**Product:** a mains security floodlight for house walls, with two LED heads that are aimed separately and a built-in motion sensor.

**Who and why**
- Householders who want a drive, yard or doorway lit when someone walks up.
- One person fits it from a ladder, about 2.5 m up, and shouldn't have to hold the lamp while wiring.

**Light and sensing**
- At least 1,600 lm from both heads together, once warm.
- At most 25 W at any moment, and 0.5 W on standby.
- Sees a person crossing 8 m away.
- The user can set the dusk level and the on-time.

**Aiming**
- Each head, moved alone, swings 35° each way from straight out to its side and tilts 40° up and down. It never hits the wall.
- Aimed by hand without tools; stays put in 20 m/s gusts.
- Survives a 50 N push or pull at a head's outer edge.

**Size and looks**
- Heads upright and straight out: at most 340 mm wide and 200 mm out from the wall.
- At most 250 mm high at any aim, and 0.9 kg.
- No screw, knob or lead shows from the front.

**Fits to**
- Two 4 mm screws in 6 mm wall plugs, 60 mm apart.
- 230 V flex, 5 to 10 mm across, with 1 to 1.5 mm² cores, coming out of the wall or up along it.
- Many houses have no earth at this point, so the lamp must be safe without one.

**Environment and standards**
- Outdoors, −20 to +40 °C, IP55.
- EN 60598 for safety, EN 61000-3-2 for harmonics.

**Business**
- 100,000 a year.
- Factory cost at most €9, shelf price about €40.
- We mould plastics and assemble circuit boards. Our board line takes plain glass-epoxy laminate only, and we can't cast metal.

**Design reasoning**

## What the hand, the wind and the missing earth ask for

- **Hand:** the heads end up 151 mm from the pan axis, so 50 N there gives 7.6 N·m. With a head swung and tipped fully forward, its far corner is about 295 mm from the wall. With the lamp's own weight, 50 N there puts about 16 N·m on the wall fixing when pushed down, and 14 N·m when pushed up.
- **Wind:** 20 m/s gives 240 Pa. On a 126 mm square head with a drag factor of 1.2 that is 4.6 N, or 0.40 N·m about a pan axis 88 mm from the head's middle. Both joints must slip above this, yet yield to a hand.
- **No earth:** live parts need double or reinforced insulation. Plastic housings give it directly; metal heads would need a second barrier inside.

## Two heads on one column

| Option | At the brief's limits | Verdict |
|---|---|---|
| Ball joint per head | A 10 mm ball radius at friction 0.3 needs 200 N to hold 0.6 N·m; nothing stops the head spinning and twisting its leads | Out |
| Two 32 mm posts side by side | About 334 mm wide, just inside 340; two tie rods, springs and sets of seals | Out on cost |
| Two collars stacked on one 32 mm column | 302 mm wide, one tie and one spring | Chosen |

Stacking puts the pivots at different heights. I set each pivot 31.5 mm off the head's middle and turn one head half round. With collars 61.5 mm apart, the heads sit level within 1.5 mm. One shell mould and one collar mould then serve both sides, which the €9 aim needs.

A 19.5 mm spacer lifts the lower collar. Fully tilted, the lower head reaches down to about 78 mm above the lamp's bottom, while the base's roof is at 75 mm or less. Without the spacer they would collide.

The column stands 140 mm off the wall. A head at both stops reaches back 136 mm. At 120 mm it would touch even at the brief's 35° and 40°, where it reaches back 124 mm.

## Holding an aim without a tool

**Pan.** A hollow steel tie runs from base to upper collar. Nuts at both ends are tightened against shoulders, so the shoulder distance, not the fitter, sets the wave spring at 4.4 mm and 90 N. One plastic seam then gives 90 N × 0.3 × 15 mm = 0.4 N·m, and the other faces and O-rings add to it. A plain nut would lose its load as the plastic creeps; the spring loses 14 N for 0.3 mm. Under a heavy hand the upper collar lifts 0.6 mm and meets a stop washer.

Base, spacers and top washer are keyed on the tie's 12 mm hexagon, so turning one head doesn't drag the other. Dogs under each collar meet ribs in the spacer below after 40°. At 7.6 N·m, shared by two dogs at 12 mm radius, the contact stress is about 19 MPa. If the tie's threaded end took the whole moment in bending, it would see 7.6 N·m / 39 mm³ = about 190 MPa, half its yield.

**Tilt.** The head turns on a hollow brass spigot moulded into the collar's arm. Two disc springs press with 150 N, and 150 N × 0.3 × 10 mm = 0.45 N·m at the arm's face alone. Stops allow 45° each way. A 50 N push at the head's long edge, 94.5 mm from the pivot, presses their two dogs with about 35 MPa, over half of polycarbonate's yield. The spigot's O-ring groove, if it carried all the bending, would see 6.0 N·m / 35 mm³ = 170 MPa; drawn brass yields at roughly 300.

The leads run through spigot and tie, so none shows.

## Getting 10 W out of a plastic head

A head 126 mm square and 23 mm thick has about 0.043 m² of surface. At 10 W/m²K, 10 W warms it 23 K; a 100 mm head would run about 34 K over air. Metal-backed boards are out, so a 0.8 mm FR4 board lies on a 1 mm aluminium spreader. Through the shell's 2.2 mm floor, 10 W over 12,500 mm² costs 9 K. A 3 mm spreader would add 135 g to the lamp and use up the whole 0.9 kg limit.

A series string of LEDs at 231 V runs straight from rectified mains through a linear regulator. This saves a switching converter.

## Seeing 8 m from 2.5 m up

A flat lens 40 mm wide and 20 mm from the sensor covers only 90°. A 40 mm dome under the base sees wider and also looks down. Its first row of facets points 14° below level and meets the ground at 10 m. Two setting knobs sit behind it, under the base.

## Wiring before the lamp is in hand

Screwing the base directly to the wall would mean holding 0.8 kg while wiring. Instead, a wall plate takes the screws, flex clamp and socket half of a plug-in terminal block. The lamp plugs in, slides over the plate and is held by one screw above and one below, 30 mm off the wall.

## Keeping water out

O-rings seal the column seams, spigots and knobs; a lipped gasket seals the plate. What still leaks in leaves by a 3 mm drain in the base's floor. A tongue on the wall plate stands over it, against wires and jets.

## Pieces, materials and processes

| Piece | Material | Process at this volume | What it asks of the shape |
|---|---|---|---|
| Base, wall plate | PC V0 | Injection moulding with slides | Draft; bosses along the pull |
| Head shell | PC V0 | Injection moulding, two slides | Cored pivot boss, thin ribs |
| Diffuser | Opal PC V0 | Injection moulding, polished | 1.8 mm face, drafted sides |
| Collar | PC | Moulded round the spigot | Cored arm, drafted bores |
| Spacers, cap, bezel | PC | Injection moulding | Coned seats on the spacers, shallow hooks on the bezel |
| Lens | HDPE | Injection moulding | 0.8 mm wall, shallow facets |
| Knobs, cable clamp | PA6 V0 | Injection moulding | Split cavities for the knob's groove |
| Gasket | Silicone | Compression moulding | Parting line off the sealing edge |
| Tie tube | 11SMnPb30 | Turned from hexagon bar, drilled, milled, zinc plated | Stock 12 mm hexagon |
| Tilt spigot | Brass C360 | Turned from 10 mm bar | Simple grooves |
| Spreader | Aluminium 1050-H14 | Stamped | Round corners |
| Keyed washer | DC01 steel | Stamped, zinc plated | One plain outline |
| Boards | FR4 | Etched, placed, reflowed | Mains gaps |

**Bought:** screws, nuts, washers, springs, O-rings, sponge rings, grommets, plugs, trimmers, infrared sensor and terminal block.

## Order of assembly

1. Put each shell on its collar's spigot; add washers, disc springs, nut, leads and plug through the pod's open end.
2. Screw in spreader and LED board, solder the leads, bond on the diffuser.
3. Press the tie into the base. Stack short spacer, lower collar, long spacer and upper collar, feeding the lower head's leads into the tie before the long spacer goes on.
4. Add keyed washer, wave spring, stop washer and nut; feed the upper head's leads down and glue in the cap.
5. Fit sensor board, lens and bezel.
6. Plug the leads into the power board outside the base, using one spare turn of wire. Screw it in and snap in the knobs.
7. Fit out the wall plate and test the lamp.

## Check against the brief

| Target | Verdict |
|---|---|
| 1,600 lm warm | To be tested; estimate 1,800 lm in 25 °C air, 1,720 with boards at 70 °C. Whether 1,600 lm is left in 40 °C air, with boards at 85 °C, must be worked out and measured, and the spreader or LEDs changed if it falls short |
| 25 W | To be tested; estimate 22.5 W at switch-on, 19.7 W warm |
| 0.5 W standby | To be tested; 0.7 mA × 300 V = 0.2 W |
| Person at 8 m | To be tested; the first zone reaches 10 m |
| Dusk and time settings | Met; two knobs |
| Swing 35°, tilt 40° | Met for each head alone; 40° and 45° |
| Clears the wall | Met at 35° and 40°, by 16 mm; at both stops 4 mm is left as drawn, from which the joints' play must still be taken before release |
| Aim by hand, 20 m/s | To be tested; estimates 0.65 to 1.0 N·m in pan, 0.6 in tilt |
| 50 N at the edge | To be tested; stresses above, pull on the wall plugs below |
| 340 wide, 200 out, 250 high | Met; 302, 173 and 222 mm |
| 0.9 kg | To be weighed; estimate 0.78 kg |
| Nothing shows in front | Met in a level view, apart from the supply flex; neck and dome hide the screws and knobs, and the leads run inside |
| Wall screws, flex, wiring without the lamp | Met; the plate has 4.5 mm holes 60 mm apart, a grommet for 5 to 10 mm flex and 1.5 mm² terminals |
| No earth needed, EN 60598 | All live parts lie behind plastic or rubber; to be tested |
| IP55, −20 to +40 °C, harmonics | To be tested; boards may reach 85 °C in 40 °C air |
| €9 | Not costed; shared head and collar moulds, friction joints and the linear regulator serve it, but parts, moulds and labour must be priced at 100,000 a year before release |

**Trade-offs I accept:**
- Gusts over about 25 m/s can turn a head.
- Both heads swung forward can touch, from about 21° when tipped opposite ways.
- The sensor sees about 120° across, so someone walking close along the wall is noticed late.
- Light falls as the air gets hotter.

**Trade-off I don't accept:** The wall screws sit 16 mm below the plate's upper edge. If the lamp bore on that edge alone, a 50 N upward push on a head could pull each screw with about 440 N; in hollow brick or soft block that can tear out a 6 mm plug and drop the lamp on whoever stands below. A taller plate would bend at its 2 mm flange, behind the base's edge. So the base has an upstand at its back, whose lip meets the wall 42 mm above the screws. The pull falls to 14 N·m / 42 mm / 2 = about 170 N each, below the 190 N of a downward push. Two gussets in line with the base's sides brace the upstand, at about 24 MPa, and the heads clear it by at least 15 mm.

Where the wall is hollow behind the lip, the plugs slip about 0.6 mm for each millimetre of gap before it bears. Before release, pull tests in hollow brick and soft block, on uneven walls too, must show that the plugs hold.

design.py (build123d, millimetres) builds the pieces and their assembly, and ends with product, the parts list, where each made piece names the folder of its shop programs. Its other words: bodies: what moves as one, the first standing still; joins: how the copies of a body hold; joints: a tree, each at 0 in the pose drawn; holds_by: the pair that keeps a setting, or hand, or load; stops: copies that meet at the end of a range; cables: drawn only; order: each copy with the way it comes from, and how far; show: about six seconds of the product at work; stands: false if it is held, hung or bolted down; mounted: what a wall, door or bench holds; yearly: how many are made in a year; spec: the ratings, loads, sizes and flows of such a product. Part 1 of 2:

FILE: design.py
"""Twin-head LED security floodlight with a dome motion sensor: 230 V, 2 x 10 W, double insulated."""
from functools import cache
from math import cos, radians, sin, tan

from build123d import *


WALL, DRAFT, BORE_DRAFT = 2.2, 1.5, 0.5
CORD, GLAND, GROOVE = 1.5, 1.2, 2  # O-ring cord, and depth and width of its room
SPONGE, SPONGE_GAP = 2, 1.3  # sponge rings at the lens, free and squeezed
LEAD_IN, LEAD_IN_L = 0.45, 1.2  # the mouth of a bore that takes an O-ring
PILOT_S, PILOT_L, CLOSE_S, CLEAR_S, CLEAR_L = 1.8, 2.4, 2.4, 2.8, 3.2  # holes for 2.2 and 2.9 tapping screws

# Column
COLUMN_R, NECK_R, SEAM = 16, 17, 0.4
NECK_TOP, SHORT, COLLAR, LONG, CAP = 85, 19.5, 29, 32.5, 3.2
LOWER_Z = NECK_TOP + SHORT
LONG_Z = LOWER_Z + COLLAR
UPPER_Z = LONG_Z + LONG
CAP_Z = UPPER_Z + COLLAR
SOCKET_R, SKIRT_R, SKIRT_IN, SKIRT, RING_DROP = 13.7, 13.55, 10.8, 5.5, 3  # each segment's skirt runs in the one below
CONE = 5  # seats and groove flanks draw out of split cavities
HUB_R, HUB, KEY_PLAY, KEY_RIB, KEY_GRIP = 9, 15, 0.1, 0.6, 0.03  # keyed hubs with crush ribs, which grip in the base
PAN, PAN_RIB, PAN_DOG = 40, 12, 8  # travel each way, stop rib and dog
KEY_WASHER_D, KEY_WASHER_T, STOP_WASHER_D, NUT, NUT_WASHER = 20, 2, 25, 5, 2
WAVE, WAVE_FREE, LIFT = 4.4, 6.3, 0.6  # the wave spring presses with 90 N; the stop washer clears the warm stack and lets it lift no further
NUT_SEAT, STACK_TOP = 69.5, UPPER_Z + WALL + KEY_WASHER_T
STOP_Z = STACK_TOP + WAVE
TUBE_AF, TUBE_BORE, TUBE_D, TUBE_END = 12, 7, 10, 9  # hollow hexagon with M10 x 1 ends; each nut clamps its washer on a shoulder
TUBE_Z, TUBE = NUT_SEAT - TUBE_END, STOP_Z - NUT_SEAT + 2 * TUBE_END
WINDOW_W, WINDOW_L = 5, 28  # it reaches above the lower collar, where the leads are fed in
WINDOW_Z = LONG_Z + 6.5 - WINDOW_L / 2 - TUBE_Z

# Tilt joint, measured along the arm from the column's axis
ARM_R, ARM, ARM_ROOT, ARM_FLARE = 11, 22, 4, 15.2  # the arm widens into the collar
ARM_IN, ARM_HUB, ARM_FLOOR = 9.3, 7.3, 16.5  # the arm is cored round its spigot
TILT, DOG, RECESS = 45, 2.6, 2.9  # travel each way, height of the dogs, depth of their recess
DOG_ANGLE = 90 - TILT
JOURNAL, TAIL_D, LEAD_BORE, WASHER_T, TILT_NUT = 10, 8, 5, 1.6, 3  # the tail has lamp thread M8 x 1
SPIGOT_D, SPIGOT_ROOT, ANCHOR, SEAL_AT, SEAT = JOURNAL - 0.2, 15, 16.5, 32, 38
DISCS, DISCS_FREE = 1.05, 1.8  # the nut flattens two disc springs and goes back a quarter turn: 150 N, and 0.25 to a solid stop
NUT_AT = SEAT + 2 * WASHER_T + DISCS
SPIGOT_TIP = NUT_AT + TILT_NUT + 1.75
LEAD_D, LEAD_PITCH, LEAD_GRIP, SLEEVE_D = 1.7, 2.2, 6, 4.2  # the head's two leads of 0.25 mm2, the length of their grommet, and their sleeve

# Head, from the middle of its seam, z toward the light
HEAD, CORNER, HEAD_GAP = 126, 15, 25
SHELL, SHELL_EDGE, DIFFUSER, ROLL, DIFFUSER_INSET, DIFFUSER_WALL = 12, 3, 11, 10, 0.5, 1.8
PIVOT_Y, PIVOT_Z = -31.5, -22
HEAD_X = HEAD_GAP + HEAD / 2
FLOOR = WALL - SHELL
RIM, LIP, TONGUE, BOND = 3.2, 1.5, 2.5, 0.3  # rebate, filled with silicone adhesive
POD_R, POD_LEAN, POD_FACE, POCKET_END, POD_END = 11.5, 4, 25.5 - HEAD_X, -33, -28
POD_BORE, POD_FLOOR, POD_HUB = 9, 28.2, 7  # the tilt set and its socket wrench go in through the pod's open end, whose plug is set in silicone against fingers
FIN, FIN_T, FIN_L, FIN_PITCH, FINS = 4, 1.7, 98, 12, 7  # ribs on the back
SPINE, SPINE_Y, SPINE_END = 10, 11, 58  # two tapering ribs carry the head from its pod
LED_BOARD, LED_T, SPREADER, PLATE_T, PLATE_CORNER, NOTCH = 102, 0.8, 114, 1, 8, 18
LED_SCREWS = [(x, y) for x in (-3 * FIN_PITCH, 3 * FIN_PITCH) for y in (-44, 44)]
LED_PADS = [(-47.5, PIVOT_Y - 3.5), (-47.5, PIVOT_Y + 3.5)]  # plus and minus, over the spreader's notch
LED_TOP = FLOOR + PLATE_T + LED_T

# Base, about the column's axis, the wall toward +y
NOSE_R, NOSE_LOW, BASE_EDGE, BASE_WALL, BASE_CORNER = 26.5, 30.5, 3.5, 2.4, 3
BASE_W, BASE_H, BASE_MID = 96, 58, 46
REACH, BAND, FOOT = 140, 45, 2  # column to wall, so that the heads clear it at all stops; the straight band round the wall plate, and the plate's flange
TUBE_WAY, DRAIN, DRAIN_X = 21, 3, 15  # the tie tube goes in through the deck; what leaks in leaves by a drain
FIX_Z, FIX_PAD, FIX_DEPTH = 30, 3.2, 10.2  # the screws that hold the lamp on its plate, a screwdriver's room off the wall
FIX_SEAT = BASE_H / 2 - 1.2
HEEL, HEEL_W, HEEL_LIP, HEEL_TOE = 103, BASE_W - 2 * BASE_EDGE, 4, 28  # an upstand at the back, whose lip meets the wall 42 above the wall screws, and the reach of its gussets

# Sensor
DOME_R, DOME_Z, DOME_WALL = 19.7, 20, 0.8
FACET_R, FACET_RISE = 6.6, 0.35  # each facet focuses on the dome's centre
FACET_ROWS = [(14, 26), (25.5, 26), (37, 24), (49.5, 19), (62.5, 14), (76, 7), (90, 1)]  # degrees below level, count; the first sees 10 m from 2.5 m up
PIR_TILT, PIR_DEPTH, PIR_Y = 45, 3.5, 2.5  # the sensor looks forward and down from the dome's centre
DRUM_R, BEZEL_LOW, BEZEL_TOP = 25.8, 17.5, 22
DRUM_LOW = BEZEL_TOP + SPONGE_GAP
DRUM_IN, DECK, PRESS_R, FLANGE_R, FLANGE_T, LEDGE = 23.2, 35, 19.4, 21.6, 1, 19  # the drum's deck presses the lens on its sponge ring
FLANGE_TOP = LEDGE + SPONGE_GAP + FLANGE_T
HOOK_W, HOOK_ARC, BARB, BEZEL_SKIRT, DECK_DRAFT = 8.6, 25, 0.5, 25, 0.6  # four hooks catch on the deck
BOARD_T, SENSOR_D, SENSOR_Z, SENSOR_SCREW = 1.6, 37.5, 27.5, 15.2
RIBBON_PADS = [(3.6 * k, -9.5) for k in range(-2, 3)]

# Power board and setting knobs
POWER_W, POWER_H, POWER_Y, POWER_Z, POWER_SCREW = 74, 44, 80, 47, 33.5
MAINS_PADS, RELIEF = [(20, 17), (20, 8)], 9  # live and neutral, each threaded through a relief hole beside its pad
LAMP_PADS = [[(x, 17), (x, 12)] for x in (-21, -29)]  # plus and minus of each head's plug
SENSOR_PADS = [(2 * k, -9.5) for k in range(-2, 3)]  # the ribbon's plug
LOOP_R, LOOP_Y, LOOP_Z = 14, 42, 51  # one spare turn in the head leads and the ribbon, so that the board is plugged outside the base
KNOB_X, KNOB_SEAT, KNOB_D, KNOB_HOLE, KNOB_SHAFT, KNOB_SWING = 13, 19, 8, 6, 3, 115
KNOB_H, KNOB_BOSS, KNOB_LUG, KNOB_FLAT, KNOB_BARB, KNOB_FLOAT = 4, 6.2, 60, 1, 0.3, 0.6
KNOB_RING, TRIMMER_Z, TRIMMER_T, TRIMMER_AXIS = 3.2, 27.5, 5, 7
KNOB_Y = POWER_Y - TRIMMER_AXIS

# Wall plate: an open box that the base slides over, z out of the wall
PLAY, PANEL, BOX = 0.15, 11.5, 41
SEAL_Z, SEAL_W, SEAL_ROOM, BEAD, TIP_OUT, TIP_Z = 35.5, 4, 2.3, 1.5, 2.8, 0.8  # the gasket's groove between two beads, and the tip of its free lip
PLATE_W, PLATE_H = BASE_W - 2 * (BASE_WALL + PLAY), BASE_H - 2 * (BASE_WALL + PLAY)
BOX_W, BOX_H = (size - 2 * (BASE_WALL + SEAL_ROOM + SEAL_Z * tan(radians(DRAFT))) for size in (BASE_W, BASE_H))
BAFFLE_W, BAFFLE_L = 12, 5  # a tongue over the base's drain keeps wires and jets off the power board
WALL_SCREWS, WELL_R = [(-30, 13), (30, 13)], 4.85  # 4 mm screws in 6 mm wall plugs, 60 apart, in wells that take 10 mm blanking plugs
ENTRY_X, ENTRY_Y, FLEX_Z, TUNNEL_R, GROMMET_HOLE, CABLE_SLOT = -25, -7, 21.5, 9.5, 14, 6  # the supply comes up a tunnel, straight through grommet and clamp
CLAMP_Y, CLAMP_PITCH, CLAMP_T, SADDLE_Z, CLAMP_SHUT, CLAMP_GAP = 0.5, 17, 3, 19, 3, 5  # the bar can close to 3, and is drawn tight on 7 mm flex
TERMINAL_X, TERMINAL_Z, TERMINAL_L, POLE, POLE_W, POLE_Z, TERMINAL_WEB, PLUG_PIN = 2, 13.5, 16, 11, 5, 4.5, 3.5, 6

LEFT_BACK, LEFT_UP, RIGHT_BACK, RIGHT_UP = 20, 8, 9, 42

UP = (Align.CENTER, Align.CENTER, Align.MIN)


def lean(depth, angle=BORE_DRAFT):
    return depth * tan(radians(angle))


def spun(*section, arc=360):
    """A round body about z from its half section (radius, height); a part turn is centred on +x."""
    with BuildPart() as p:
        with BuildSketch(Plane.XZ):
            Polygon(*section, align=None)
        revolve(axis=Axis.Z, revolution_arc=arc)
    return p.part.rotate(Axis.Z, -arc / 2) if arc < 360 else p.part


def ring(inner, outer, low, high, arc=360):
    return spun((inner, low), (outer, low), (outer, high), (inner, high), arc=arc)


def post(radius, tip, root, draft=1):
    """A drafted boss or core pin along z, of this radius at its tip."""
    return spun((0, tip), (radius, tip), (radius + lean(abs(root - tip), draft), root), (0, root))


def seal_bore(radius, mouth, start, end):
    """A bore along z for an O-ring: wider from mouth to start, then a lead-in."""
    wide = [(radius + LEAD_IN, z) for z in sorted({mouth, start})]
    return spun((0, mouth), *wide, (radius, start + LEAD_IN_L), (radius, end), (0, end))


def pilot(diameter, depth):
    """A drafted screw hole, down from z = 0."""
    r, taper = diameter / 2, lean(depth / 2, 0.6)
    return spun((0, 0), (r + taper, 0), (r - taper, -depth), (0, -depth))


def d_shape(diameter, flat):
    with BuildSketch() as s:
        Circle(diameter / 2)
        split(bisect_by=Plane.YZ.offset(flat), keep=Keep.BOTTOM)
    return s.sketch


def hexagon(flats):
    with BuildSketch() as s:
        RegularPolygon(flats / 2, 6, major_radius=False)
    return s.sketch


def key_hole():
    return Rot(0, 0, 90) * hexagon(TUBE_AF + 2 * KEY_PLAY)


def ribbed_key_hole(grip):
    """Two crush ribs on every second flat take up the tie tube's play."""
    with BuildSketch() as s:
        add(key_hole())
        with PolarLocations(TUBE_AF / 2 + KEY_RIB - grip, 3, 60), GridLocations(0, 5, 1, 2):
            Circle(KEY_RIB, mode=Mode.SUBTRACT)
    return s.sketch


def u_section(radius, high, angle):
    """Round below the origin, with flanks that open upward."""
    a = radians(angle)
    wide = radius / cos(a) + high * tan(a)
    with BuildSketch() as s:
        Circle(radius)
        Polygon((radius * cos(a), -radius * sin(a)), (wide, high), (-wide, high), (-radius * cos(a), -radius * sin(a)), align=None)
    return s.sketch


def dish(inset, depth, edge):
    """A drafted square inside the head's outline, with a rounded far edge."""
    with BuildPart() as p:
        with BuildSketch():
            RectangleRounded(HEAD - 2 * inset, HEAD - 2 * inset, CORNER - inset)
        extrude(amount=depth, taper=DRAFT)
        fillet(p.edges().group_by(Axis.Z)[-1 if depth > 0 else 0], edge)
    return p.part


def rim_band(outer, inner):
    """The band between two insets from the head's outline."""
    with BuildSketch() as s:
        RectangleRounded(HEAD - 2 * outer, HEAD - 2 * outer, CORNER - outer)
        RectangleRounded(HEAD - 2 * inner, HEAD - 2 * inner, CORNER - inner, mode=Mode.SUBTRACT)
    return s.sketch


def pod(radius, start, end, top, start_draft, end_draft):
    """A U-section along the pivot, widening toward the shell's floor."""
    deep = top - PIVOT_Z + 2 * radius
    with BuildPart() as p:
        with BuildSketch(Plane.YZ):
            with Locations((PIVOT_Y, PIVOT_Z)):
                add(u_section(radius, top - PIVOT_Z, POD_LEAN))
        extrude(amount=-HEAD)
        with BuildSketch(Plane.XZ):
            Polygon((start + lean(deep, start_draft), top - deep), (end - lean(deep, end_draft), top - deep), (end, top), (start, top), align=None)
        extrude(amount=HEAD, mode=Mode.INTERSECT)
    return p.part


PIVOT = Plane((-HEAD_X, PIVOT_Y, PIVOT_Z), x_dir=(0, 0, 1), z_dir=(1, 0, 0))
POD_MOUTH = POD_END + HEAD_X
POD_ROOM = PIVOT * post(POD_BORE - lean(POD_MOUTH - POD_FLOOR), POD_FLOOR, POD_MOUTH, BORE_DRAFT)


def make_head_shell():
    root = POCKET_END
    with BuildPart() as ribs:
        with BuildSketch(Plane.XY.offset(-SHELL)):
            with GridLocations(FIN_PITCH, 0, FINS, 1):
                SlotOverall(FIN_L, FIN_T, rotation=90)
            with Locations((0, PIVOT_Y)):
                Rectangle(HEAD, 2 * SPINE_Y, mode=Mode.SUBTRACT)
        extrude(amount=-FIN, taper=1)
    with BuildPart() as spines:
        with BuildSketch(Plane.XY.offset(-SHELL)):
            with Locations(((root + SPINE_END) / 2, PIVOT_Y)), GridLocations(0, 2 * SPINE_Y, 1, 2):
                SlotOverall(SPINE_END - root, FIN_T)
        extrude(amount=-SPINE, taper=0.6)
        split(bisect_by=Plane((root, 0, -SHELL - SPINE), z_dir=(FIN - SPINE, 0, SPINE_END - root)), keep=Keep.TOP)
    with BuildPart() as hub:  # the journal, braced against the pod; its end is the seat of the friction washer
        add(post(POD_HUB, SEAT, POD_FLOOR - 0.5, 0.6))
        with BuildSketch(Plane.XY.offset(SEAT)):
            with PolarLocations(POD_BORE - 1, 3, 90, 180, endpoint=True):
                Rectangle(3, 1.6)
        extrude(amount=POD_FLOOR - 0.5 - SEAT, taper=-0.6)
    with BuildPart() as p:
        add(dish(0, -SHELL, SHELL_EDGE))
        add([pod(POD_R, POD_FACE, POD_END, -SHELL + 3, 0, 0.6), ribs.part, spines.part])
        with Locations(*LED_SCREWS):
            add(post(2.5, -SHELL - FIN - 0.5, -SHELL))
        add(PIVOT * ring(0, ARM_R, ARM, POD_FLOOR))
        chamfer(p.edges().group_by(Axis.X)[0], SEAM)
        add(dish(RIM, FLOOR, 1), mode=Mode.SUBTRACT)
        extrude(rim_band(LIP, 2 * RIM), -TONGUE - BOND, mode=Mode.SUBTRACT)
        add(pod(POD_BORE - 0.6, RIM + 0.3 - HEAD / 2, POCKET_END, FLOOR + 2, BORE_DRAFT, DRAFT), mode=Mode.SUBTRACT)
        add(POD_ROOM, mode=Mode.SUBTRACT)
        add(PIVOT * hub.part)
        add(PIVOT * seal_bore(JOURNAL / 2, ARM, ARM + RECESS, SEAT), mode=Mode.SUBTRACT)
        for turn in (90, 270):  # the arm's dogs swing in these recesses
            add(PIVOT * Rot(0, 0, turn) * ring(0, ARM_IN, ARM, ARM + RECESS, 2 * TILT + DOG_ANGLE), mode=Mode.SUBTRACT)
        with Locations(*LED_SCREWS):
            add(Pos(0, 0, FLOOR) * pilot(PILOT_S, 5.2), mode=Mode.SUBTRACT)
    return p.part


def make_diffuser():
    with BuildPart() as p:
        add(dish(DIFFUSER_INSET, DIFFUSER, ROLL))
        add(dish(RIM, DIFFUSER - DIFFUSER_WALL, ROLL - DIFFUSER_WALL), mode=Mode.SUBTRACT)
        extrude(rim_band(LIP + BOND, RIM), -TONGUE)
    return p.part


def spreader_outline():
    """Corners (x, y, radius): a square, notched for the leads."""
    h, r, low, high = SPREADER / 2, PLATE_CORNER, PIVOT_Y - NOTCH / 2, PIVOT_Y + NOTCH / 2
    return [(-h, -h, r), (h, -h, r), (h, h, r), (-h, h, r), (-h, high, 1), (POCKET_END, high, 2), (POCKET_END, low, 2), (-h, low, 1)]


def make_heat_spreader():
    corners = spreader_outline()
    with BuildPart() as p:
        with BuildSketch():
            with BuildLine():
                FilletPolyline(*[c[:2] for c in corners], radius=[c[2] for c in corners], close=True)
            make_face()
            with Locations(*LED_SCREWS):
                Circle(CLEAR_S / 2, mode=Mode.SUBTRACT)
        extrude(amount=PLATE_T)
    return p.part


def make_led_board():  # the thermal paste under it isn't drawn
    with BuildPart() as p:
        with BuildSketch():
            RectangleRounded(LED_BOARD, LED_BOARD, PLATE_CORNER)
            with Locations(*LED_SCREWS):
                Circle(CLEAR_S / 2, mode=Mode.SUBTRACT)
        extrude(amount=LED_T)
    return p.part


def socket_mouth(top):
    """Half section of a socket's coned seat and lead-in, from the outside in."""
    return [(COLUMN_R - SEAM, top), (SOCKET_R + SEAM, top - lean(COLUMN_R - SOCKET_R - 2 * SEAM, CONE)), (SOCKET_R, top - 1)]


def segment(height):
    """One ring of the column: a socket above, a floor, and a skirt with an O-ring groove below."""
    root, low, high, flank = SOCKET_R - GLAND, -RING_DROP - GROOVE / 2, -RING_DROP + GROOVE / 2, lean(GLAND, CONE)
    return spun((0, 0), (SKIRT_IN - lean(SKIRT, 1), 0), (SKIRT_IN, -SKIRT), (SKIRT_R - SEAM, -SKIRT), (SKIRT_R, SEAM - SKIRT),
                (SKIRT_R, low - flank), (root, low), (root, high), (SKIRT_R, high + flank), (SKIRT_R, -lean(COLUMN_R - SEAM - SKIRT_R, CONE)),
                (COLUMN_R - SEAM, 0), (COLUMN_R, SEAM), (COLUMN_R, height - SEAM), *socket_mouth(height), (SOCKET_R - lean(height, 0.6), WALL), (0, WALL))


def spacer(height):
    """Keyed on the tie tube; its two ribs stop the collar above."""
    flank = tan(radians(PAN_RIB / 2))
    with BuildPart() as p:
        add(segment(height))
        add(post(HUB_R, HUB, WALL))
        with BuildSketch(Plane.XY.offset(height - SKIRT - 0.3)):
            with PolarLocations(0, 2, 90):
                Polygon(*[(r, side * r * flank) for r, side in ((HUB_R - 0.5, -1), (14.5, -1), (14.5, 1), (HUB_R - 0.5, 1))], align=None)
        extrude(amount=SKIRT + 1.3 - height, taper=-0.6)
        extrude(ribbed_key_hole(0), HUB, mode=Mode.SUBTRACT)
    return p.part


def make_short_spacer():
    return spacer(SHORT)


def make_long_spacer():
    return spacer(LONG)


@cache
def make_tilt_spigot():
    """Along z from the column's axis; the knurled root with its anchor groove lies in the collar's arm."""
    r, tail = SPIGOT_D / 2, TAIL_D / 2
    with BuildPart() as p:
        add(spun((LEAD_BORE / 2, SPIGOT_ROOT), (r, SPIGOT_ROOT), (r, SEAT - 0.8), (r - 0.3, SEAT - 0.5), (tail, SEAT - 0.5), (tail, SPIGOT_TIP - 0.6),
                 (tail - 0.6, SPIGOT_TIP), (LEAD_BORE / 2 + 0.3, SPIGOT_TIP), (LEAD_BORE / 2, SPIGOT_TIP - 0.3)))
        add(ring(tail, r, ANCHOR, ANCHOR + GROOVE), mode=Mode.SUBTRACT)
        add(ring(JOURNAL / 2 - GLAND, r, SEAL_AT - GROOVE / 2, SEAL_AT + GROOVE / 2), mode=Mode.SUBTRACT)
    return p.part

def make_collar():
    """About the point where the arm's axis meets the column's."""
    low = -COLLAR / 2
    root, tip, taper = low - SKIRT, low - SKIRT - PAN_DOG, lean(PAN_DOG, DRAFT)
    pan_dog = spun((SKIRT_IN, root), (SKIRT_IN + taper, tip), (SKIRT_R - SEAM - taper, tip), (SKIRT_R - SEAM, root), arc=179 - 2 * PAN - PAN_RIB)
    with BuildPart() as p:
        for x, wide in ((ARM_ROOT, ARM_FLARE), (ARM - SEAM, ARM_R)):
            with BuildSketch(Plane.YZ.offset(x)):
                Ellipse(wide, ARM_R)
        loft()
        add(Plane.YZ * spun((0, ARM - SEAM), (ARM_R, ARM - SEAM), (ARM_R - SEAM, ARM), (0, ARM)))
        Cylinder(COLUMN_R - 1, COLLAR, mode=Mode.SUBTRACT)
        add(Pos(0, 0, low) * segment(COLLAR))
        with BuildSketch(Plane.XY.offset(low + STOP_Z - LIFT - UPPER_Z)):  # these ribs meet the stop washer
            with PolarLocations(KEY_WASHER_D / 2 + 2.4, 12, 15):
                Rectangle(4, 1.4)
        extrude(amount=UPPER_Z + LIFT + 1 - STOP_Z, taper=-0.6)
        for turn in (0, 180):
            core = spun((ARM_HUB, ARM), (ARM_HUB + 0.1, ARM_FLOOR), (ARM_IN - 0.1, ARM_FLOOR), (ARM_IN, ARM), arc=180 - DOG_ANGLE)
            add(Plane.YZ * Rot(0, 0, turn) * core, mode=Mode.SUBTRACT)
            add(Plane.YZ * Rot(0, 0, turn + 90) * ring(JOURNAL / 2 + 0.3, ARM_IN - 0.25, ARM, ARM + DOG, DOG_ANGLE))
            add(Rot(0, 0, turn) * pan_dog)
        add(Plane.YZ * make_tilt_spigot(), mode=Mode.SUBTRACT)
        add(Plane.YZ * ring(0, LEAD_BORE / 2, 10, ARM), mode=Mode.SUBTRACT)
        add(ring(0, TUBE_AF / 2 / cos(radians(30)) + 0.3, low, low + WALL), mode=Mode.SUBTRACT)
    return p.part

def make_cap():
    with BuildPart() as p:
        add(spun((0, CAP - WALL), (11.3, CAP - WALL), (11.5, -4), (SOCKET_R - 0.2, -4), (SOCKET_R - 0.1, 0), (COLUMN_R - SEAM, 0),
                 (COLUMN_R, SEAM), (COLUMN_R - 0.1, CAP), (0, CAP)))
        fillet(p.edges().group_by(Axis.Z)[-1], 2.2)
    return p.part


def make_tie_tube():
    """The hexagon keys base, spacers and washer; the bore's mouths are chamfered for the leads."""
    r, bore = TUBE_D / 2, TUBE_BORE / 2
    with BuildPart() as p:
        add(spun((bore + 0.3, 0), (r - 0.6, 0), (r, 0.6), (r, TUBE_END), (TUBE_AF, TUBE_END), (TUBE_AF, TUBE - TUBE_END), (r, TUBE - TUBE_END),
                 (r, TUBE - 0.6), (r - 0.6, TUBE), (bore + 0.3, TUBE), (bore, TUBE - 0.3), (bore, 0.3)))
        extrude(hexagon(TUBE_AF), TUBE, mode=Mode.INTERSECT)
        with BuildSketch(Plane.XZ):
            with Locations((0, WINDOW_Z)):
                SlotOverall(WINDOW_L, WINDOW_W, rotation=90)
        extrude(amount=TUBE_AF, mode=Mode.SUBTRACT)
    return p.part


def make_keyed_washer():
    with BuildPart() as p:
        with BuildSketch():
            Circle(KEY_WASHER_D / 2)
            add(key_hole(), mode=Mode.SUBTRACT)
        extrude(amount=KEY_WASHER_T)
    return p.part


@cache
def hull(inset, edge):
    """The base's flowing body, from the round nose out to the wall and a little past it."""
    knee, past, slope = REACH - BAND, REACH + 10, tan(radians(DRAFT))
    band = lambda half, y: half + (y - REACH) * slope
    with BuildPart() as p:
        with BuildSketch() as plan:
            with BuildLine():
                nose = CenterArc((0, 0), NOSE_R, -90, 87)
                flare = TangentArc(nose @ 1, (band(BASE_W / 2, knee), knee), tangent=nose % 1)
                Polyline(flare @ 1, (band(BASE_W / 2, past), past), (0, past))
                mirror(about=Plane.YZ)
            make_face()
            fillet([v for v in plan.vertices() if abs(v.Y - knee) < 0.1], 15)
            offset(amount=-inset)
        extrude(amount=NECK_TOP)
        with BuildSketch(Plane.YZ) as side:
            with BuildLine():
                low, front = BASE_MID - band(BASE_H / 2, knee), -NOSE_R - 5
                chin = Line((front, NOSE_LOW - front * slope), (0, NOSE_LOW))
                TangentArc(chin @ 1, (knee, low), tangent=chin % 1)
                Polyline((knee, low), (past, BASE_MID - band(BASE_H / 2, past)), (past, BASE_MID + band(BASE_H / 2, past)),
                         (front, BASE_MID + band(BASE_H / 2, front)), chin @ 0)
            make_face()
            fillet([v for v in side.vertices() if abs(v.X - knee) < 0.1], 40)
            offset(amount=-inset)
        extrude(amount=BASE_W, both=True, mode=Mode.INTERSECT)
        fillet(p.edges() - p.edges().filter_by(Axis.X) - p.edges().filter_by(Axis.Z), edge)
    return p.part


KNOBS = [Pos(x, KNOB_Y, KNOB_SEAT) for x in (-KNOB_X, KNOB_X)]
FIXINGS = [Pos(0, REACH - FIX_Z, BASE_MID) * Rot(turn, 0, 0) * Pos(0, 0, FIX_SEAT) for turn in (0, 180)]
POWER_SCREWS = [Pos(x, POWER_Y + BOARD_T, POWER_Z) * Rot(-90, 0, 0) for x in (-POWER_SCREW, POWER_SCREW)]
SENSOR_SCREWS = [Pos(x, 0, SENSOR_Z) * Rot(180, 0, 0) for x in (-SENSOR_SCREW, SENSOR_SCREW)]

TUBE_PIN = post(TUBE_WAY / 2 - lean(NUT_SEAT - DECK), NUT_SEAT, DRUM_LOW, BORE_DRAFT)
KNOB_BORES = [place * seal_bore(KNOB_HOLE / 2, 0, 0, TRIMMER_Z - KNOB_SEAT) for place in KNOBS]
NECK_DRAIN = Rot(0, 0, 30) * Pos(SOCKET_R - 1.7, 0) * post(DRAIN / 2 - 0.2, NUT_SEAT - 2, NUT_SEAT + 3)
FLOOR_DRAIN = Pos(DRAIN_X, REACH - BOX, BASE_MID - BASE_H / 2) * post(DRAIN / 2, 2 * BASE_WALL, 0)
CABLE_WAY = Pos(ENTRY_X, REACH - FLEX_Z) * extrude(u_section(CABLE_SLOT, FLEX_Z, DRAFT), BASE_MID - BOX_H / 2, both=True)
HOOK_SLOTS = [Rot(0, 0, turn) * ring(FLANGE_R - 0.3, DRUM_IN, DRUM_LOW, DECK + 1, HOOK_ARC) for turn in range(0, 360, 90)]
DRUM_ROOM = spun((0, BEZEL_LOW), (DRUM_IN + 0.15, BEZEL_LOW), (DRUM_IN, DECK - WALL), (0, DECK - WALL))


def make_base():
    roof = DECK - WALL
    with BuildPart() as lugs:  # the power board stands on these
        with BuildSketch(Plane.XZ.offset(-POWER_Y)):
            with Locations((-POWER_SCREW - 5, POWER_Z), (POWER_SCREW + 5, POWER_Z)):
                SlotOverall(14.6, 4.6)
        extrude(amount=35, taper=-0.6)
        add(hull(BASE_WALL / 2, BASE_CORNER), mode=Mode.INTERSECT)
    side, back, toe, slim = HEEL_W / 2, REACH - FOOT, REACH - HEEL_TOE, lean(HEEL_TOE, 0.8)
    low = BASE_MID + BASE_H / 2 - BASE_WALL
    right = [(side - BASE_WALL, back - BASE_WALL), (side - BASE_WALL + slim, toe - 1), (side - slim, toe - 1), (side, REACH + 1)]
    with BuildPart() as heel:  # the upstand between its two gussets
        with BuildSketch():
            Polygon(*right, *[(-x, y) for x, y in right[::-1]], align=None)
        extrude(amount=HEEL + 1)
        with BuildSketch(Plane.YZ):
            Polygon((toe, low), (back, low), (back, HEEL - HEEL_LIP), (REACH, HEEL - HEEL_LIP), (REACH, HEEL), (back - BASE_WALL - 1, HEEL), align=None)
        extrude(amount=BASE_W, both=True, mode=Mode.INTERSECT)
    with BuildPart() as p:
        add(hull(0, BASE_EDGE))
        split(bisect_by=Plane.XZ.offset(FOOT - REACH), keep=Keep.TOP)
        add(heel.part)
        add(spun((0, NUT_SEAT - 2), (NECK_R + 0.1, NUT_SEAT - 2), (NECK_R - 0.1, NECK_TOP - SEAM), (NECK_R - 0.1 - SEAM, NECK_TOP), (0, NECK_TOP)))
        add(spun((0, DRUM_LOW), (DRUM_R - 0.1, DRUM_LOW), (DRUM_R + 0.1, DECK), (0, DECK)))
        with Locations(*KNOBS):
            add(post(KNOB_BOSS, 0, 7))
            add(Rot(0, 0, -90) * ring(KNOB_D / 2 + 0.2, KNOB_BOSS, -2.3, 0, 360 - 2 * KNOB_SWING - KNOB_LUG))  # stop
        add(hull(BASE_WALL, BASE_CORNER), mode=Mode.SUBTRACT)
        add(Pos(0, 0, DECK) * Rot(-DECK_DRAFT, 0, 0) * post(DRUM_R - 0.5, 0, -7))
        add(DRUM_ROOM, mode=Mode.SUBTRACT)
        add(spun((PRESS_R, FLANGE_TOP), (FLANGE_R - 0.5, FLANGE_TOP), (FLANGE_R - 0.35, roof), (PRESS_R - 0.15, roof)))
        with Locations((-SENSOR_SCREW, 0), (SENSOR_SCREW, 0)):
            add(post(2.3, SENSOR_Z + BOARD_T, roof))
        add(lugs.part)
        add(spun((HUB_R + 0.2, NUT_SEAT + 2.5), (SOCKET_R - 0.15, NUT_SEAT + 2.5), *socket_mouth(NECK_TOP)[::-1],
                 (0, NECK_TOP), (0, NUT_SEAT + HUB), (HUB_R, NUT_SEAT + HUB)), mode=Mode.SUBTRACT)
        with BuildSketch(Plane.XY.offset(NUT_SEAT + 2)):  # ribs brace the hub against the neck
            with PolarLocations((HUB_R + SOCKET_R) / 2, 6):
                Rectangle(SOCKET_R - HUB_R + 2, 1.6)
        extrude(amount=NECK_TOP - SKIRT - NUT_SEAT - 2.5, taper=1)
        add([TUBE_PIN, *HOOK_SLOTS, *KNOB_BORES, NECK_DRAIN, FLOOR_DRAIN, CABLE_WAY], mode=Mode.SUBTRACT)
        extrude(Pos(0, 0, NUT_SEAT) * ribbed_key_hole(KEY_GRIP), HUB, mode=Mode.SUBTRACT)
        with Locations(*KNOBS):
            with PolarLocations(5.1, 7, 90 - KNOB_SWING, 2 * KNOB_SWING, endpoint=True):  # dial ticks
                Box(1.4, 0.6, 0.6, mode=Mode.SUBTRACT)
        with Locations(*FIXINGS):
            Cylinder(3, 1, align=UP, mode=Mode.SUBTRACT)
            Cylinder(CLEAR_L / 2, 6, mode=Mode.SUBTRACT)
        with Locations(*POWER_SCREWS, *SENSOR_SCREWS):
            add(pilot(PILOT_S, 9.5), mode=Mode.SUBTRACT)
    return p.part


def make_lens():
    """About the dome's centre, where the sensor lies."""
    inner, top = DOME_R - DOME_WALL, FLANGE_TOP - DOME_Z
    with BuildPart() as facet:
        with Locations((0, 0, DOME_R + FACET_RISE - FACET_R)):
            Sphere(FACET_R, rotation=(0, 90, 90))
        split(bisect_by=Plane.XY.offset(DOME_R - 0.35))
    with BuildPart() as p:
        Sphere(DOME_R, arc_size2=0, align=None)
        add([Rot(0, 0, 360 * (k + row % 2 / 2) / count) * Rot(0, 90 + below, 0) * facet.part
             for row, (below, count) in enumerate(FACET_ROWS) for k in range(count)])
        add([ring(0, DOME_R, 0, top), ring(0, FLANGE_R, top - FLANGE_T, top)])
        Sphere(inner, arc_size2=0, align=None, mode=Mode.SUBTRACT)
        Cylinder(inner, top, align=UP, mode=Mode.SUBTRACT)
    return p.part


def make_bezel():
    skirt, bore = DRUM_IN - 0.05, FLANGE_R + 0.2
    with BuildPart() as flanks:
        with BuildSketch(Plane.XY.offset(BEZEL_SKIRT)):
            Rectangle(2 * DRUM_R, HOOK_W)
        extrude(amount=DECK - BEZEL_SKIRT + 4, taper=DRAFT)
    with BuildPart() as p:
        add(spun((DOME_R + 0.2, BEZEL_LOW), (DRUM_R - 0.1, BEZEL_LOW), (DRUM_R, BEZEL_TOP), (skirt, BEZEL_TOP), (skirt, BEZEL_SKIRT),
                 (bore, BEZEL_SKIRT), (bore - 0.1, LEDGE), (DOME_R + 0.2, LEDGE)))
        fillet(p.edges().group_by(Axis.Z)[0].sort_by(SortBy.RADIUS)[-1], 3.5)
        for turn in range(0, 360, 90):
            catch = DECK - lean((DRUM_IN + BARB / 2) * sin(radians(turn)), DECK_DRAFT) + 0.03
            hook = spun((bore, BEZEL_SKIRT), (skirt, BEZEL_SKIRT), (skirt, catch), (DRUM_IN + BARB, catch), (DRUM_IN + BARB, catch + 0.7),
                        (skirt, catch + 2.5), (bore + 0.15, catch + 2.5), arc=HOOK_ARC)
            add(Rot(0, 0, turn) * (hook & flanks.part))
    return p.part


def make_sensor_board():
    with BuildPart() as p:
        with BuildSketch():
            Circle(SENSOR_D / 2)
            with GridLocations(2 * SENSOR_SCREW, 0, 2, 1):
                Circle(CLEAR_S / 2, mode=Mode.SUBTRACT)
        extrude(amount=BOARD_T)
    return p.part


def make_power_board():
    with BuildPart() as p:
        with BuildSketch():
            RectangleRounded(POWER_W, POWER_H, 3)
            with GridLocations(2 * POWER_SCREW, 0, 2, 1):
                Circle(CLOSE_S / 2, mode=Mode.SUBTRACT)
            with Locations(*[(x + RELIEF, y) for x, y in MAINS_PADS]):
                Circle(CLOSE_S / 2, mode=Mode.SUBTRACT)
        extrude(amount=BOARD_T)
    return p.part


def make_knob():
    """Its lug meets the base's stop before the trimmer's own; the split shaft snaps through the rotor, with float both ways."""
    head, r, root, neck = KNOB_D / 2, KNOB_HOLE / 2 - 0.1, KNOB_HOLE / 2 - GLAND, TRIMMER_Z - KNOB_SEAT - KNOB_FLOAT
    low, high, shaft, catch = KNOB_RING - GROOVE / 2, KNOB_RING + GROOVE / 2, KNOB_SHAFT / 2 - 0.05, neck + TRIMMER_T + 2 * KNOB_FLOAT
    with BuildPart() as tip:
        add(spun((0, neck), (shaft, neck), (shaft, catch), (KNOB_SHAFT / 2 + KNOB_BARB, catch), (KNOB_SHAFT / 2 + KNOB_BARB, catch + 0.5), (shaft, catch + 1.5), (0, catch + 1.5)))
        split(bisect_by=Plane.YZ.offset(KNOB_FLAT - 0.05), keep=Keep.BOTTOM)
        with Locations((-KNOB_FLAT, 0, catch)):  # the barbs stand only where the legs give way
            Box(KNOB_D, KNOB_D, 2, align=(Align.MAX, Align.CENTER, Align.MIN), mode=Mode.SUBTRACT)
        with Locations((0, 0, neck)):
            Box(KNOB_D, 0.9, 2 * KNOB_D, align=UP, mode=Mode.SUBTRACT)
    with BuildPart() as p:
        add(spun((0, -KNOB_H), (head - 0.5, -KNOB_H), (head, 0.5 - KNOB_H), (head, -0.1), (r, -0.1), (r, low), (root, low), (root, high), (r, high),
                 (r, high + 1), (root, high + 2), (root, neck), (0, neck)))
        add([tip.part, Rot(0, 0, 90) * ring(r, KNOB_BOSS - 0.2, -2.3, -0.1, KNOB_LUG)])
        with Locations((0, 1.2, -KNOB_H)):  # screwdriver slot, open toward the lug
            Box(1, KNOB_D - 1, 2.6, mode=Mode.SUBTRACT)
    return p.part


def box_outline(out, height):
    """The outline of the wall plate's box, made larger all round."""
    with BuildSketch(Plane.XY.offset(height)) as s:
        RectangleRounded(BOX_W + 2 * out, BOX_H + 2 * out, max(BASE_CORNER - SEAL_ROOM + out, 0.7))
    return s.sketch


PLATE = Pos(0, REACH, BASE_MID) * Rot(90, 0, 0)
ENTRY = Plane((ENTRY_X, ENTRY_Y, FLEX_Z), x_dir=(1, 0, 0), z_dir=(0, 1, lean(1, 0.6)))
FIX_PLANES = [Plane((0, side * FIX_SEAT, FIX_Z), x_dir=(side, 0, 0), z_dir=(0, side, 0)) for side in (1, -1)]
CLAMP_SCREWS = [(ENTRY_X + side * CLAMP_PITCH / 2, CLAMP_Y) for side in (-1, 1)]


def make_wall_plate():
    back, post_top = PANEL - WALL, SADDLE_Z + CLAMP_SHUT
    with BuildPart() as sleeve:  # all that the base leaves free
        with BuildSketch():
            RectangleRounded(PLATE_W, PLATE_H, BASE_CORNER + 0.8)
        extrude(amount=BOX, taper=DRAFT)
    with BuildPart() as p:
        extrude(box_outline(0, PANEL), BOX - PANEL)
        extrude(box_outline(-WALL, BOX), PANEL - BOX, taper=0.6, mode=Mode.SUBTRACT)
        for out, height in ((SEAL_ROOM - PLAY, SEAL_Z - BEAD), (BEAD - 0.2, BOX - BEAD)):
            extrude(box_outline(out, height) - box_outline(-1, height), BEAD)
        extrude(box_outline(BASE_W, 0), PANEL)
        for plane in FIX_PLANES:  # pads for the two fixing screws, cored from outside
            extrude(plane.offset(-FIX_DEPTH - 1.4) * Rot(-0.6, 0, 0) * u_section(FIX_PAD, FIX_Z - PANEL + 1, 0.6), FIX_DEPTH + 2.4, taper=-0.6)
            with BuildSketch(plane):
                with Locations((0, (FIX_Z - PANEL + FIX_PAD) / 2)):
                    SlotOverall(FIX_Z - PANEL - FIX_PAD, 3.2, rotation=90)
            extrude(amount=0.4 - FIX_DEPTH, taper=1, mode=Mode.SUBTRACT)
            add(plane * pilot(PILOT_L, FIX_DEPTH), mode=Mode.SUBTRACT)
        add(sleeve.part, mode=Mode.INTERSECT)
        with BuildSketch(Plane.XY.offset(BOX)):
            with Locations((DRAIN_X, (WALL - BOX_H) / 2)):
                Rectangle(BAFFLE_W, WALL)
        extrude(amount=BAFFLE_L, taper=DRAFT)
        with BuildSketch():
            RectangleRounded(BASE_W, BASE_H, BASE_EDGE)
        extrude(amount=FOOT)
        with BuildSketch():
            RectangleRounded(PLATE_W - 2 * WALL, PLATE_H - 2 * WALL, 1.6)
        extrude(amount=back, taper=DRAFT, mode=Mode.SUBTRACT)
        extrude(ENTRY * u_section(TUNNEL_R + WALL, FLEX_Z - PANEL + 1, DRAFT), -ENTRY_Y - BOX_H / 2 + 1)
        extrude(ENTRY.offset(-WALL) * u_section(TUNNEL_R, FLEX_Z + 1, DRAFT), -BASE_H / 2, mode=Mode.SUBTRACT)
        add(ENTRY * ring(0, GROMMET_HOLE / 2, -WALL, 0), mode=Mode.SUBTRACT)
        with Locations(*WALL_SCREWS):
            add(post(WELL_R + WALL, 0, back))
            add(post(WELL_R, WALL, PANEL), mode=Mode.SUBTRACT)
            Cylinder(2.25, WALL, align=UP, mode=Mode.SUBTRACT)
        with BuildSketch(Plane.XY.offset(PANEL)):  # the terminal block lies on a cross, with a peg and a screw
            with Locations((TERMINAL_X, 0)):
                Rectangle(1.6, 2 * POLE + POLE_W)
                Rectangle(TERMINAL_L, 1.6)
        extrude(amount=TERMINAL_Z - PANEL)
        with Locations((TERMINAL_X, -POLE / 2)):
            add(post(CLEAR_L / 2 - 0.15, TERMINAL_Z + TERMINAL_WEB, PANEL))
        with Locations((TERMINAL_X, POLE / 2)):
            add([post(2.8, TERMINAL_Z, PANEL), post(2.8, 5, back)])
            add(Pos(0, 0, TERMINAL_Z) * pilot(PILOT_L, 6.8), mode=Mode.SUBTRACT)
        with BuildSketch(Plane.XY.offset(PANEL)):
            with Locations((ENTRY_X, CLAMP_Y)):
                Rectangle(CLAMP_PITCH, 2)
        extrude(amount=SADDLE_Z - PANEL, taper=DRAFT)
        with Locations(*CLAMP_SCREWS):
            add([post(3, post_top, PANEL), post(2.8, 6.5, back)])
            add(Pos(0, 0, post_top) * pilot(PILOT_L, 13.8), mode=Mode.SUBTRACT)
    return p.part


def make_gasket():
    """It lies stretched in the plate's groove; the base folds its lip back by half a millimetre."""
    front = SEAL_W - 0.1
    with BuildPart() as p:
        with BuildSketch(Plane.XZ):
            with Locations((BOX_W / 2, SEAL_Z)):
                Polygon((-0.1, 0.1), (1, 0.1), (1, 2.2), (TIP_OUT - 0.7, TIP_Z), (TIP_OUT, TIP_Z), (TIP_OUT, TIP_Z + 0.5), (1.1, front), (-0.1, front), align=None)
        sweep(path=box_outline(0, SEAL_Z).wire())
    return p.part


def make_cable_clamp():
    with BuildPart() as p:
        with BuildSketch():
            SlotOverall(CLAMP_PITCH + 8, 8, rotation=90)
            with GridLocations(0, CLAMP_PITCH, 1, 2):
                Circle(CLEAR_L / 2, mode=Mode.SUBTRACT)
        extrude(amount=CLAMP_T, taper=1)
        with GridLocations(4, 0, 2, 1):  # teeth that bite the sheath
            Box(1.2, CLAMP_PITCH - 8, 1.2)
    return p.part


# Bought parts


def make_o_ring(bore, cord=CORD):
    with BuildPart() as p:
        Torus((bore + cord) / 2, cord / 2)
    return p.part


def make_screw(d, length):
    head, high = 0.95 * d, 0.83 * d
    with BuildPart() as p:
        add(spun((0, -length), (0.1 * d, -length), (d / 2, 0.8 * d - length), (d / 2, 0), (head, 0), (head, 0.55 * high), (0.65 * head, high), (0, high)))
        with Locations((0, 0, high)):
            Box(d, d / 4, high, mode=Mode.SUBTRACT)
            Box(d / 4, d, high, mode=Mode.SUBTRACT)
    return p.part


def make_nut(flats, thread, height):
    with BuildPart() as p:
        with BuildSketch():
            add(hexagon(flats))
            Circle(thread / 2, mode=Mode.SUBTRACT)
        extrude(amount=height)
    return p.part

def make_trimmer():
    with BuildPart() as p:
        with BuildSketch():
            Circle(5.15)
            Rectangle(10.3, TRIMMER_AXIS, align=(Align.CENTER, Align.MIN))
            Circle(3.05, mode=Mode.SUBTRACT)
        extrude(amount=TRIMMER_T)
    return p.part


def make_trimmer_rotor():
    with BuildPart() as p:
        with BuildSketch():
            Circle(3)
            add(d_shape(KNOB_SHAFT, KNOB_FLAT), mode=Mode.SUBTRACT)
        extrude(amount=TRIMMER_T)
    return p.part


def make_terminal_block():  # its brass inserts and screws aren't drawn
    """Live, a parking place for the supply's earth, and neutral."""
    with BuildPart() as p:
        Box(TERMINAL_L, 2 * POLE, TERMINAL_WEB, align=UP)
        with GridLocations(0, POLE, 1, 2):
            Cylinder(CLEAR_L / 2, TERMINAL_WEB, align=UP, mode=Mode.SUBTRACT)
        with GridLocations(0, POLE, 1, 3):
            Box(TERMINAL_L, POLE_W, 13, align=UP)
        with Locations((0, 0, POLE_Z)), GridLocations(0, POLE, 1, 3):
            Cylinder(1.6, TERMINAL_L, rotation=(0, 90, 0), mode=Mode.SUBTRACT)
        with Locations((0, 0, 13)), GridLocations(TERMINAL_L / 2, POLE, 2, 3):
            Cylinder(1.8, 6, mode=Mode.SUBTRACT)
    return p.part


def make_mains_plug():
    """The block's other half, on the lamp's wires: the plate is fixed and wired without the lamp."""
    with BuildPart() as p:
        add(make_terminal_block())
        with Locations((-TERMINAL_L / 2, 0, POLE_Z)), GridLocations(0, POLE, 1, 3):
            Cylinder(1.6, 2 * PLUG_PIN, rotation=(0, 90, 0))
    return p.part


def make_pir_sensor():
    """A TO-5 can about the dome's centre, on leads formed down from the board."""
    can = Plane(Rot(180 - PIR_TILT, 0, 0)).offset(-PIR_DEPTH)
    with BuildPart() as p:
        with BuildSketch(Plane.XY.offset(SENSOR_Z - DOME_Z)):
            with Locations(*[Pos(0, PIR_Y) * Rot(0, 0, -turn) * Pos(2.54, 0) for turn in (0, 45, 90, 180, 225, 270)]):
                Circle(0.25)
        extrude(amount=-10)
        split(bisect_by=can.offset(0.3), keep=Keep.BOTTOM)
        add(can * spun((0, 0), (4.6, 0), (4.6, 0.5), (4.1, 0.5), (4.1, 4.5), (0, 4.5)))
    return p.part


def make_lead_grommet():
    """Squeezed into the spigot's bore up to its flange, it seals the head and grips both leads."""
    r = LEAD_BORE / 2 + 0.3
    with BuildPart() as p:
        add(spun((0, -LEAD_GRIP), (r, -LEAD_GRIP), (r, 0), (r + 0.8, 0), (r + 0.8, 0.8), (0, 0.8)))
        with GridLocations(LEAD_PITCH, 0, 2, 1):
            Cylinder(LEAD_D / 2 - 0.05, 2 * LEAD_GRIP, mode=Mode.SUBTRACT)
    return p.part


def make_plug(bore, rim):
    """A rubber cup that shuts a bore of this radius against water and fingers."""
    r = bore + 0.4
    return spun((0, 0), (r - 1.6, 0), (r - 1.6, -4), (r, -4), (r, 0), (r + rim, 0), (r + rim, 1.2), (0, 1.2))


def make_grommet(hole, cable):
    bore, neck, lip = cable / 2 - 0.1, hole / 2 + 0.1, hole / 2 + 2
    return spun((bore, -WALL - 1.5), (lip, -WALL - 1.5), (lip, -WALL), (neck, -WALL), (neck, 0), (lip, 0), (lip, 1.5), (bore, 1.5))

# Places; of each pair the left comes first
COLLARS = [Pos(0, 0, UPPER_Z + COLLAR / 2) * Rot(0, 0, 180 - LEFT_BACK), Pos(0, 0, LOWER_Z + COLLAR / 2) * Rot(0, 0, RIGHT_BACK)]
ARMS = [collar * Plane.YZ.location for collar in COLLARS]
HEADS = [collar * Rot(turn, 0, 0) * Pos(HEAD_X, PIVOT_Z, -PIVOT_Y) * Rot(90, 0, 0)
         for collar, turn in zip(COLLARS, (180 + LEFT_UP, -RIGHT_UP))]
POWER = Pos(0, POWER_Y + BOARD_T, POWER_Z) * Rot(90, 0, 0)
SENSOR = Pos(0, 0, SENSOR_Z + BOARD_T) * Rot(180, 0, 0)
TERMINAL = PLATE * Pos(TERMINAL_X, 0, TERMINAL_Z)
PLUG = TERMINAL * Pos(TERMINAL_L, 0)
TRIMMERS = [knob * Pos(0, 0, TRIMMER_Z - KNOB_SEAT) for knob in KNOBS]

if __name__ == "__main__":
    collar, shell, diffuser, spreader, led_board = make_collar(), make_head_shell(), make_diffuser(), make_heat_spreader(), make_led_board()
    small_screw, screw, clamp_screw, wall_screw = make_screw(2.2, 6.5), make_screw(2.9, 9.5), make_screw(2.9, 16), make_screw(4.2, 32)
    nut, tilt_nut = make_nut(16, TUBE_D, NUT), make_nut(11, TAIL_D, TILT_NUT)
    washer, discs, knob, trimmer, rotor = ring(4.2, 8, 0, WASHER_T), ring(4.1, 8, 0, DISCS), make_knob(), make_trimmer(), make_trimmer_rotor()
    column_ring, tilt_ring, knob_ring = make_o_ring(25), make_o_ring(7.5), make_o_ring(3.5)
    assembly = Compound(children=[
        Pos() * make_base(),  # Base-1
        Pos(0, 0, TUBE_Z) * Rot(0, 0, 90) * make_tie_tube(),  # Tie tube-1
        Pos(0, 0, NECK_TOP) * make_short_spacer(),  # Short spacer-1
        Pos(0, 0, LONG_Z) * make_long_spacer(),  # Long spacer-1
        *[place * collar for place in COLLARS],  # Collar
        *[Pos(0, 0, z - RING_DROP) * column_ring for z in (UPPER_Z, LOWER_Z, LONG_Z, NECK_TOP)],  # Column O-ring
        Pos(0, 0, UPPER_Z + WALL) * make_keyed_washer(),  # Keyed washer-1
        Pos(0, 0, STACK_TOP) * ring(7.3, 9.7, 0, WAVE),  # Pan wave spring-1
        Pos(0, 0, STOP_Z) * ring(5.25, STOP_WASHER_D / 2, 0, NUT_WASHER),  # Stop washer-1
        Pos(0, 0, NUT_SEAT - NUT_WASHER) * ring(5.25, 10, 0, NUT_WASHER),  # Nut washer-1
        *[Pos(0, 0, z) * nut for z in (NUT_SEAT - NUT_WASHER - NUT, STOP_Z + NUT_WASHER)],  # Nut
        Pos(0, 0, CAP_Z) * make_cap(),  # Cap-1
        *[place * make_tilt_spigot() for place in ARMS],  # Tilt spigot
        *[place * Pos(0, 0, SEAL_AT) * tilt_ring for place in ARMS],  # Tilt O-ring
        *[place * Pos(0, 0, SPIGOT_TIP) * make_lead_grommet() for place in ARMS],  # Lead grommet
        *[place * Pos(0, 0, SEAT) * washer for place in ARMS],  # Friction washer
        *[place * Pos(0, 0, SEAT + WASHER_T) * discs for place in ARMS],  # Tilt spring
        *[place * Pos(0, 0, NUT_AT - WASHER_T) * washer for place in ARMS],  # Washer
        *[place * Pos(0, 0, NUT_AT) * tilt_nut for place in ARMS],  # Tilt nut
        *[place * shell for place in HEADS],  # Head shell
        *[place * Pos(0, 0, POD_MOUTH) * make_plug(POD_BORE, 0.5) for place in ARMS],  # Pod plug
        *[place * Pos(0, 0, FLOOR) * spreader for place in HEADS],  # Heat spreader
        *[place * Pos(0, 0, FLOOR + PLATE_T) * led_board for place in HEADS],  # LED board
        *[place * Pos(x, y, LED_TOP) * small_screw for place in HEADS for x, y in LED_SCREWS],  # Board screw
        *[place * diffuser for place in HEADS],  # Diffuser
        Pos(0, 0, DECK) * make_grommet(TUBE_WAY, 4),  # Sensor grommet-1
        SENSOR * make_sensor_board(),  # Sensor board-1
        Pos(0, 0, DOME_Z) * make_pir_sensor(),  # PIR sensor-1
        POWER * make_power_board(),  # Power board-1
        *[place * small_screw for place in SENSOR_SCREWS + POWER_SCREWS],  # Board screw
        Pos(0, 0, DOME_Z) * make_lens(),  # Lens-1
        Pos(0, 0, LEDGE + SPONGE_GAP / 2) * make_o_ring(39.5, SPONGE),  # Lens seal-1
        Pos(0, 0, BEZEL_TOP + SPONGE_GAP / 2) * make_o_ring(47, SPONGE),  # Bezel seal-1
        Pos() * make_bezel(),  # Bezel-1
        *[place * trimmer for place in TRIMMERS],  # Trimmer
        *[place * rotor for place in TRIMMERS],  # Trimmer rotor
        *[place * knob for place in KNOBS],  # Knob
        *[place * Pos(0, 0, KNOB_RING) * knob_ring for place in KNOBS],  # Knob O-ring
        PLATE * make_wall_plate(),  # Wall plate-1
        PLATE * make_gasket(),  # Gasket-1
        PLATE * ENTRY.location * make_grommet(GROMMET_HOLE, 7),  # Grommet-1
        TERMINAL * make_terminal_block(),  # Terminal block-1
        PLUG * make_mains_plug(),  # Mains plug-1
        PLATE * Pos(ENTRY_X, CLAMP_Y, SADDLE_Z + CLAMP_GAP) * Rot(0, 0, 90) * make_cable_clamp(),  # Cable clamp-1
        *[PLATE * Pos(x, y, SADDLE_Z + CLAMP_GAP + CLAMP_T) * clamp_screw for x, y in CLAMP_SCREWS],  # Clamp screw
        TERMINAL * Pos(0, POLE / 2, TERMINAL_WEB) * screw,  # Screw-1
        *[place * screw for place in FIXINGS],  # Screw
        *[PLATE * Pos(x, y, WALL) * wall_screw for x, y in WALL_SCREWS],  # Wall screw
        *[PLATE * Pos(x, y, PANEL) * make_plug(WELL_R, 1.5) for x, y in WALL_SCREWS],  # Screw plug
    ])


def way(place, direction):
    return tuple((place * Pos(*direction)).position - place.position)


def spot(body, place, point, direction):
    return [body, tuple((place * Pos(*point)).position), way(place, direction)]


def copies(name, *numbers):
    return [f"{name}-{n}" for n in numbers]


def put(names, direction, travel=30):
    return {"put": names.split(", ") if isinstance(names, str) else names, "from": direction, "travel": travel}


def made(name, material, finish):
    return {name: {"folder": name.lower().replace(" ", "_"), "material": material, "finish": finish}}


def bought(name, what, finish, material=None, **more):
    return {name: {"bought": what, "finish": finish, **({"material": material} if material else {}), **more}}


X, Y, Z, BACK_X, BACK_Y, DOWN = (1, 0, 0), (0, 1, 0), (0, 0, 1), (-1, 0, 0), (0, -1, 0), (0, 0, -1)
SIDES, DIALS, HERE = ("left", "right"), ("dusk", "time"), Pos()
BLACK, PALE = "#1b1b1b plastic", "#c4c4c4 rubber"
# Washers and spring may turn with the head instead of the collar
ON_COLLAR = ("Collar", "Column O-ring", "Tilt spigot", "Tilt O-ring", "Lead grommet", "Friction washer", "Tilt spring", "Washer", "Tilt nut")
TRIMMER = "trimmer potentiometer 10 mm upright, 1M, 235 degrees, through rotor with a 3 mm D-hole"


def lamp_steps(i):
    """One collar with its head."""
    n, out, front = i + 1, way(ARMS[i], Z), way(HEADS[i], Z)
    return {"group": f"{SIDES[i]} lamp", "steps": [
        {"put": [f"Collar-{n}"]}, put(f"Tilt spigot-{n}", out),  # the collar is moulded round the spigot
        put(f"Column O-ring-{n}", DOWN), put(f"Tilt O-ring-{n}", out), put(f"Head shell-{n}", out),
        *[put(f"{name}-{n}", out, HEAD) for name in ("Friction washer", "Tilt spring", "Washer", "Tilt nut", "Lead grommet", "Pod plug")],
        put(f"Heat spreader-{n}", front), put(f"LED board-{n}", front), put(copies("Board screw", *range(4 * i + 1, 4 * i + 5)), front), put(f"Diffuser-{n}", front)]}


def column_way(i, x, y):
    """From the spigot's root into the tie tube, with a bow that lets the collar turn."""
    collar = f"{SIDES[i]} collar"
    return [spot(collar, COLLARS[i], (SPIGOT_ROOT, y, 0), BACK_X), spot(collar, COLLARS[i], ((7, 9.5)[i], y, (8, 2)[i]), BACK_X),
            spot("base", HERE, (x, y * (2 * i - 1), TUBE_Z + (TUBE, WINDOW_Z - WINDOW_L / 2)[i]), DOWN)]
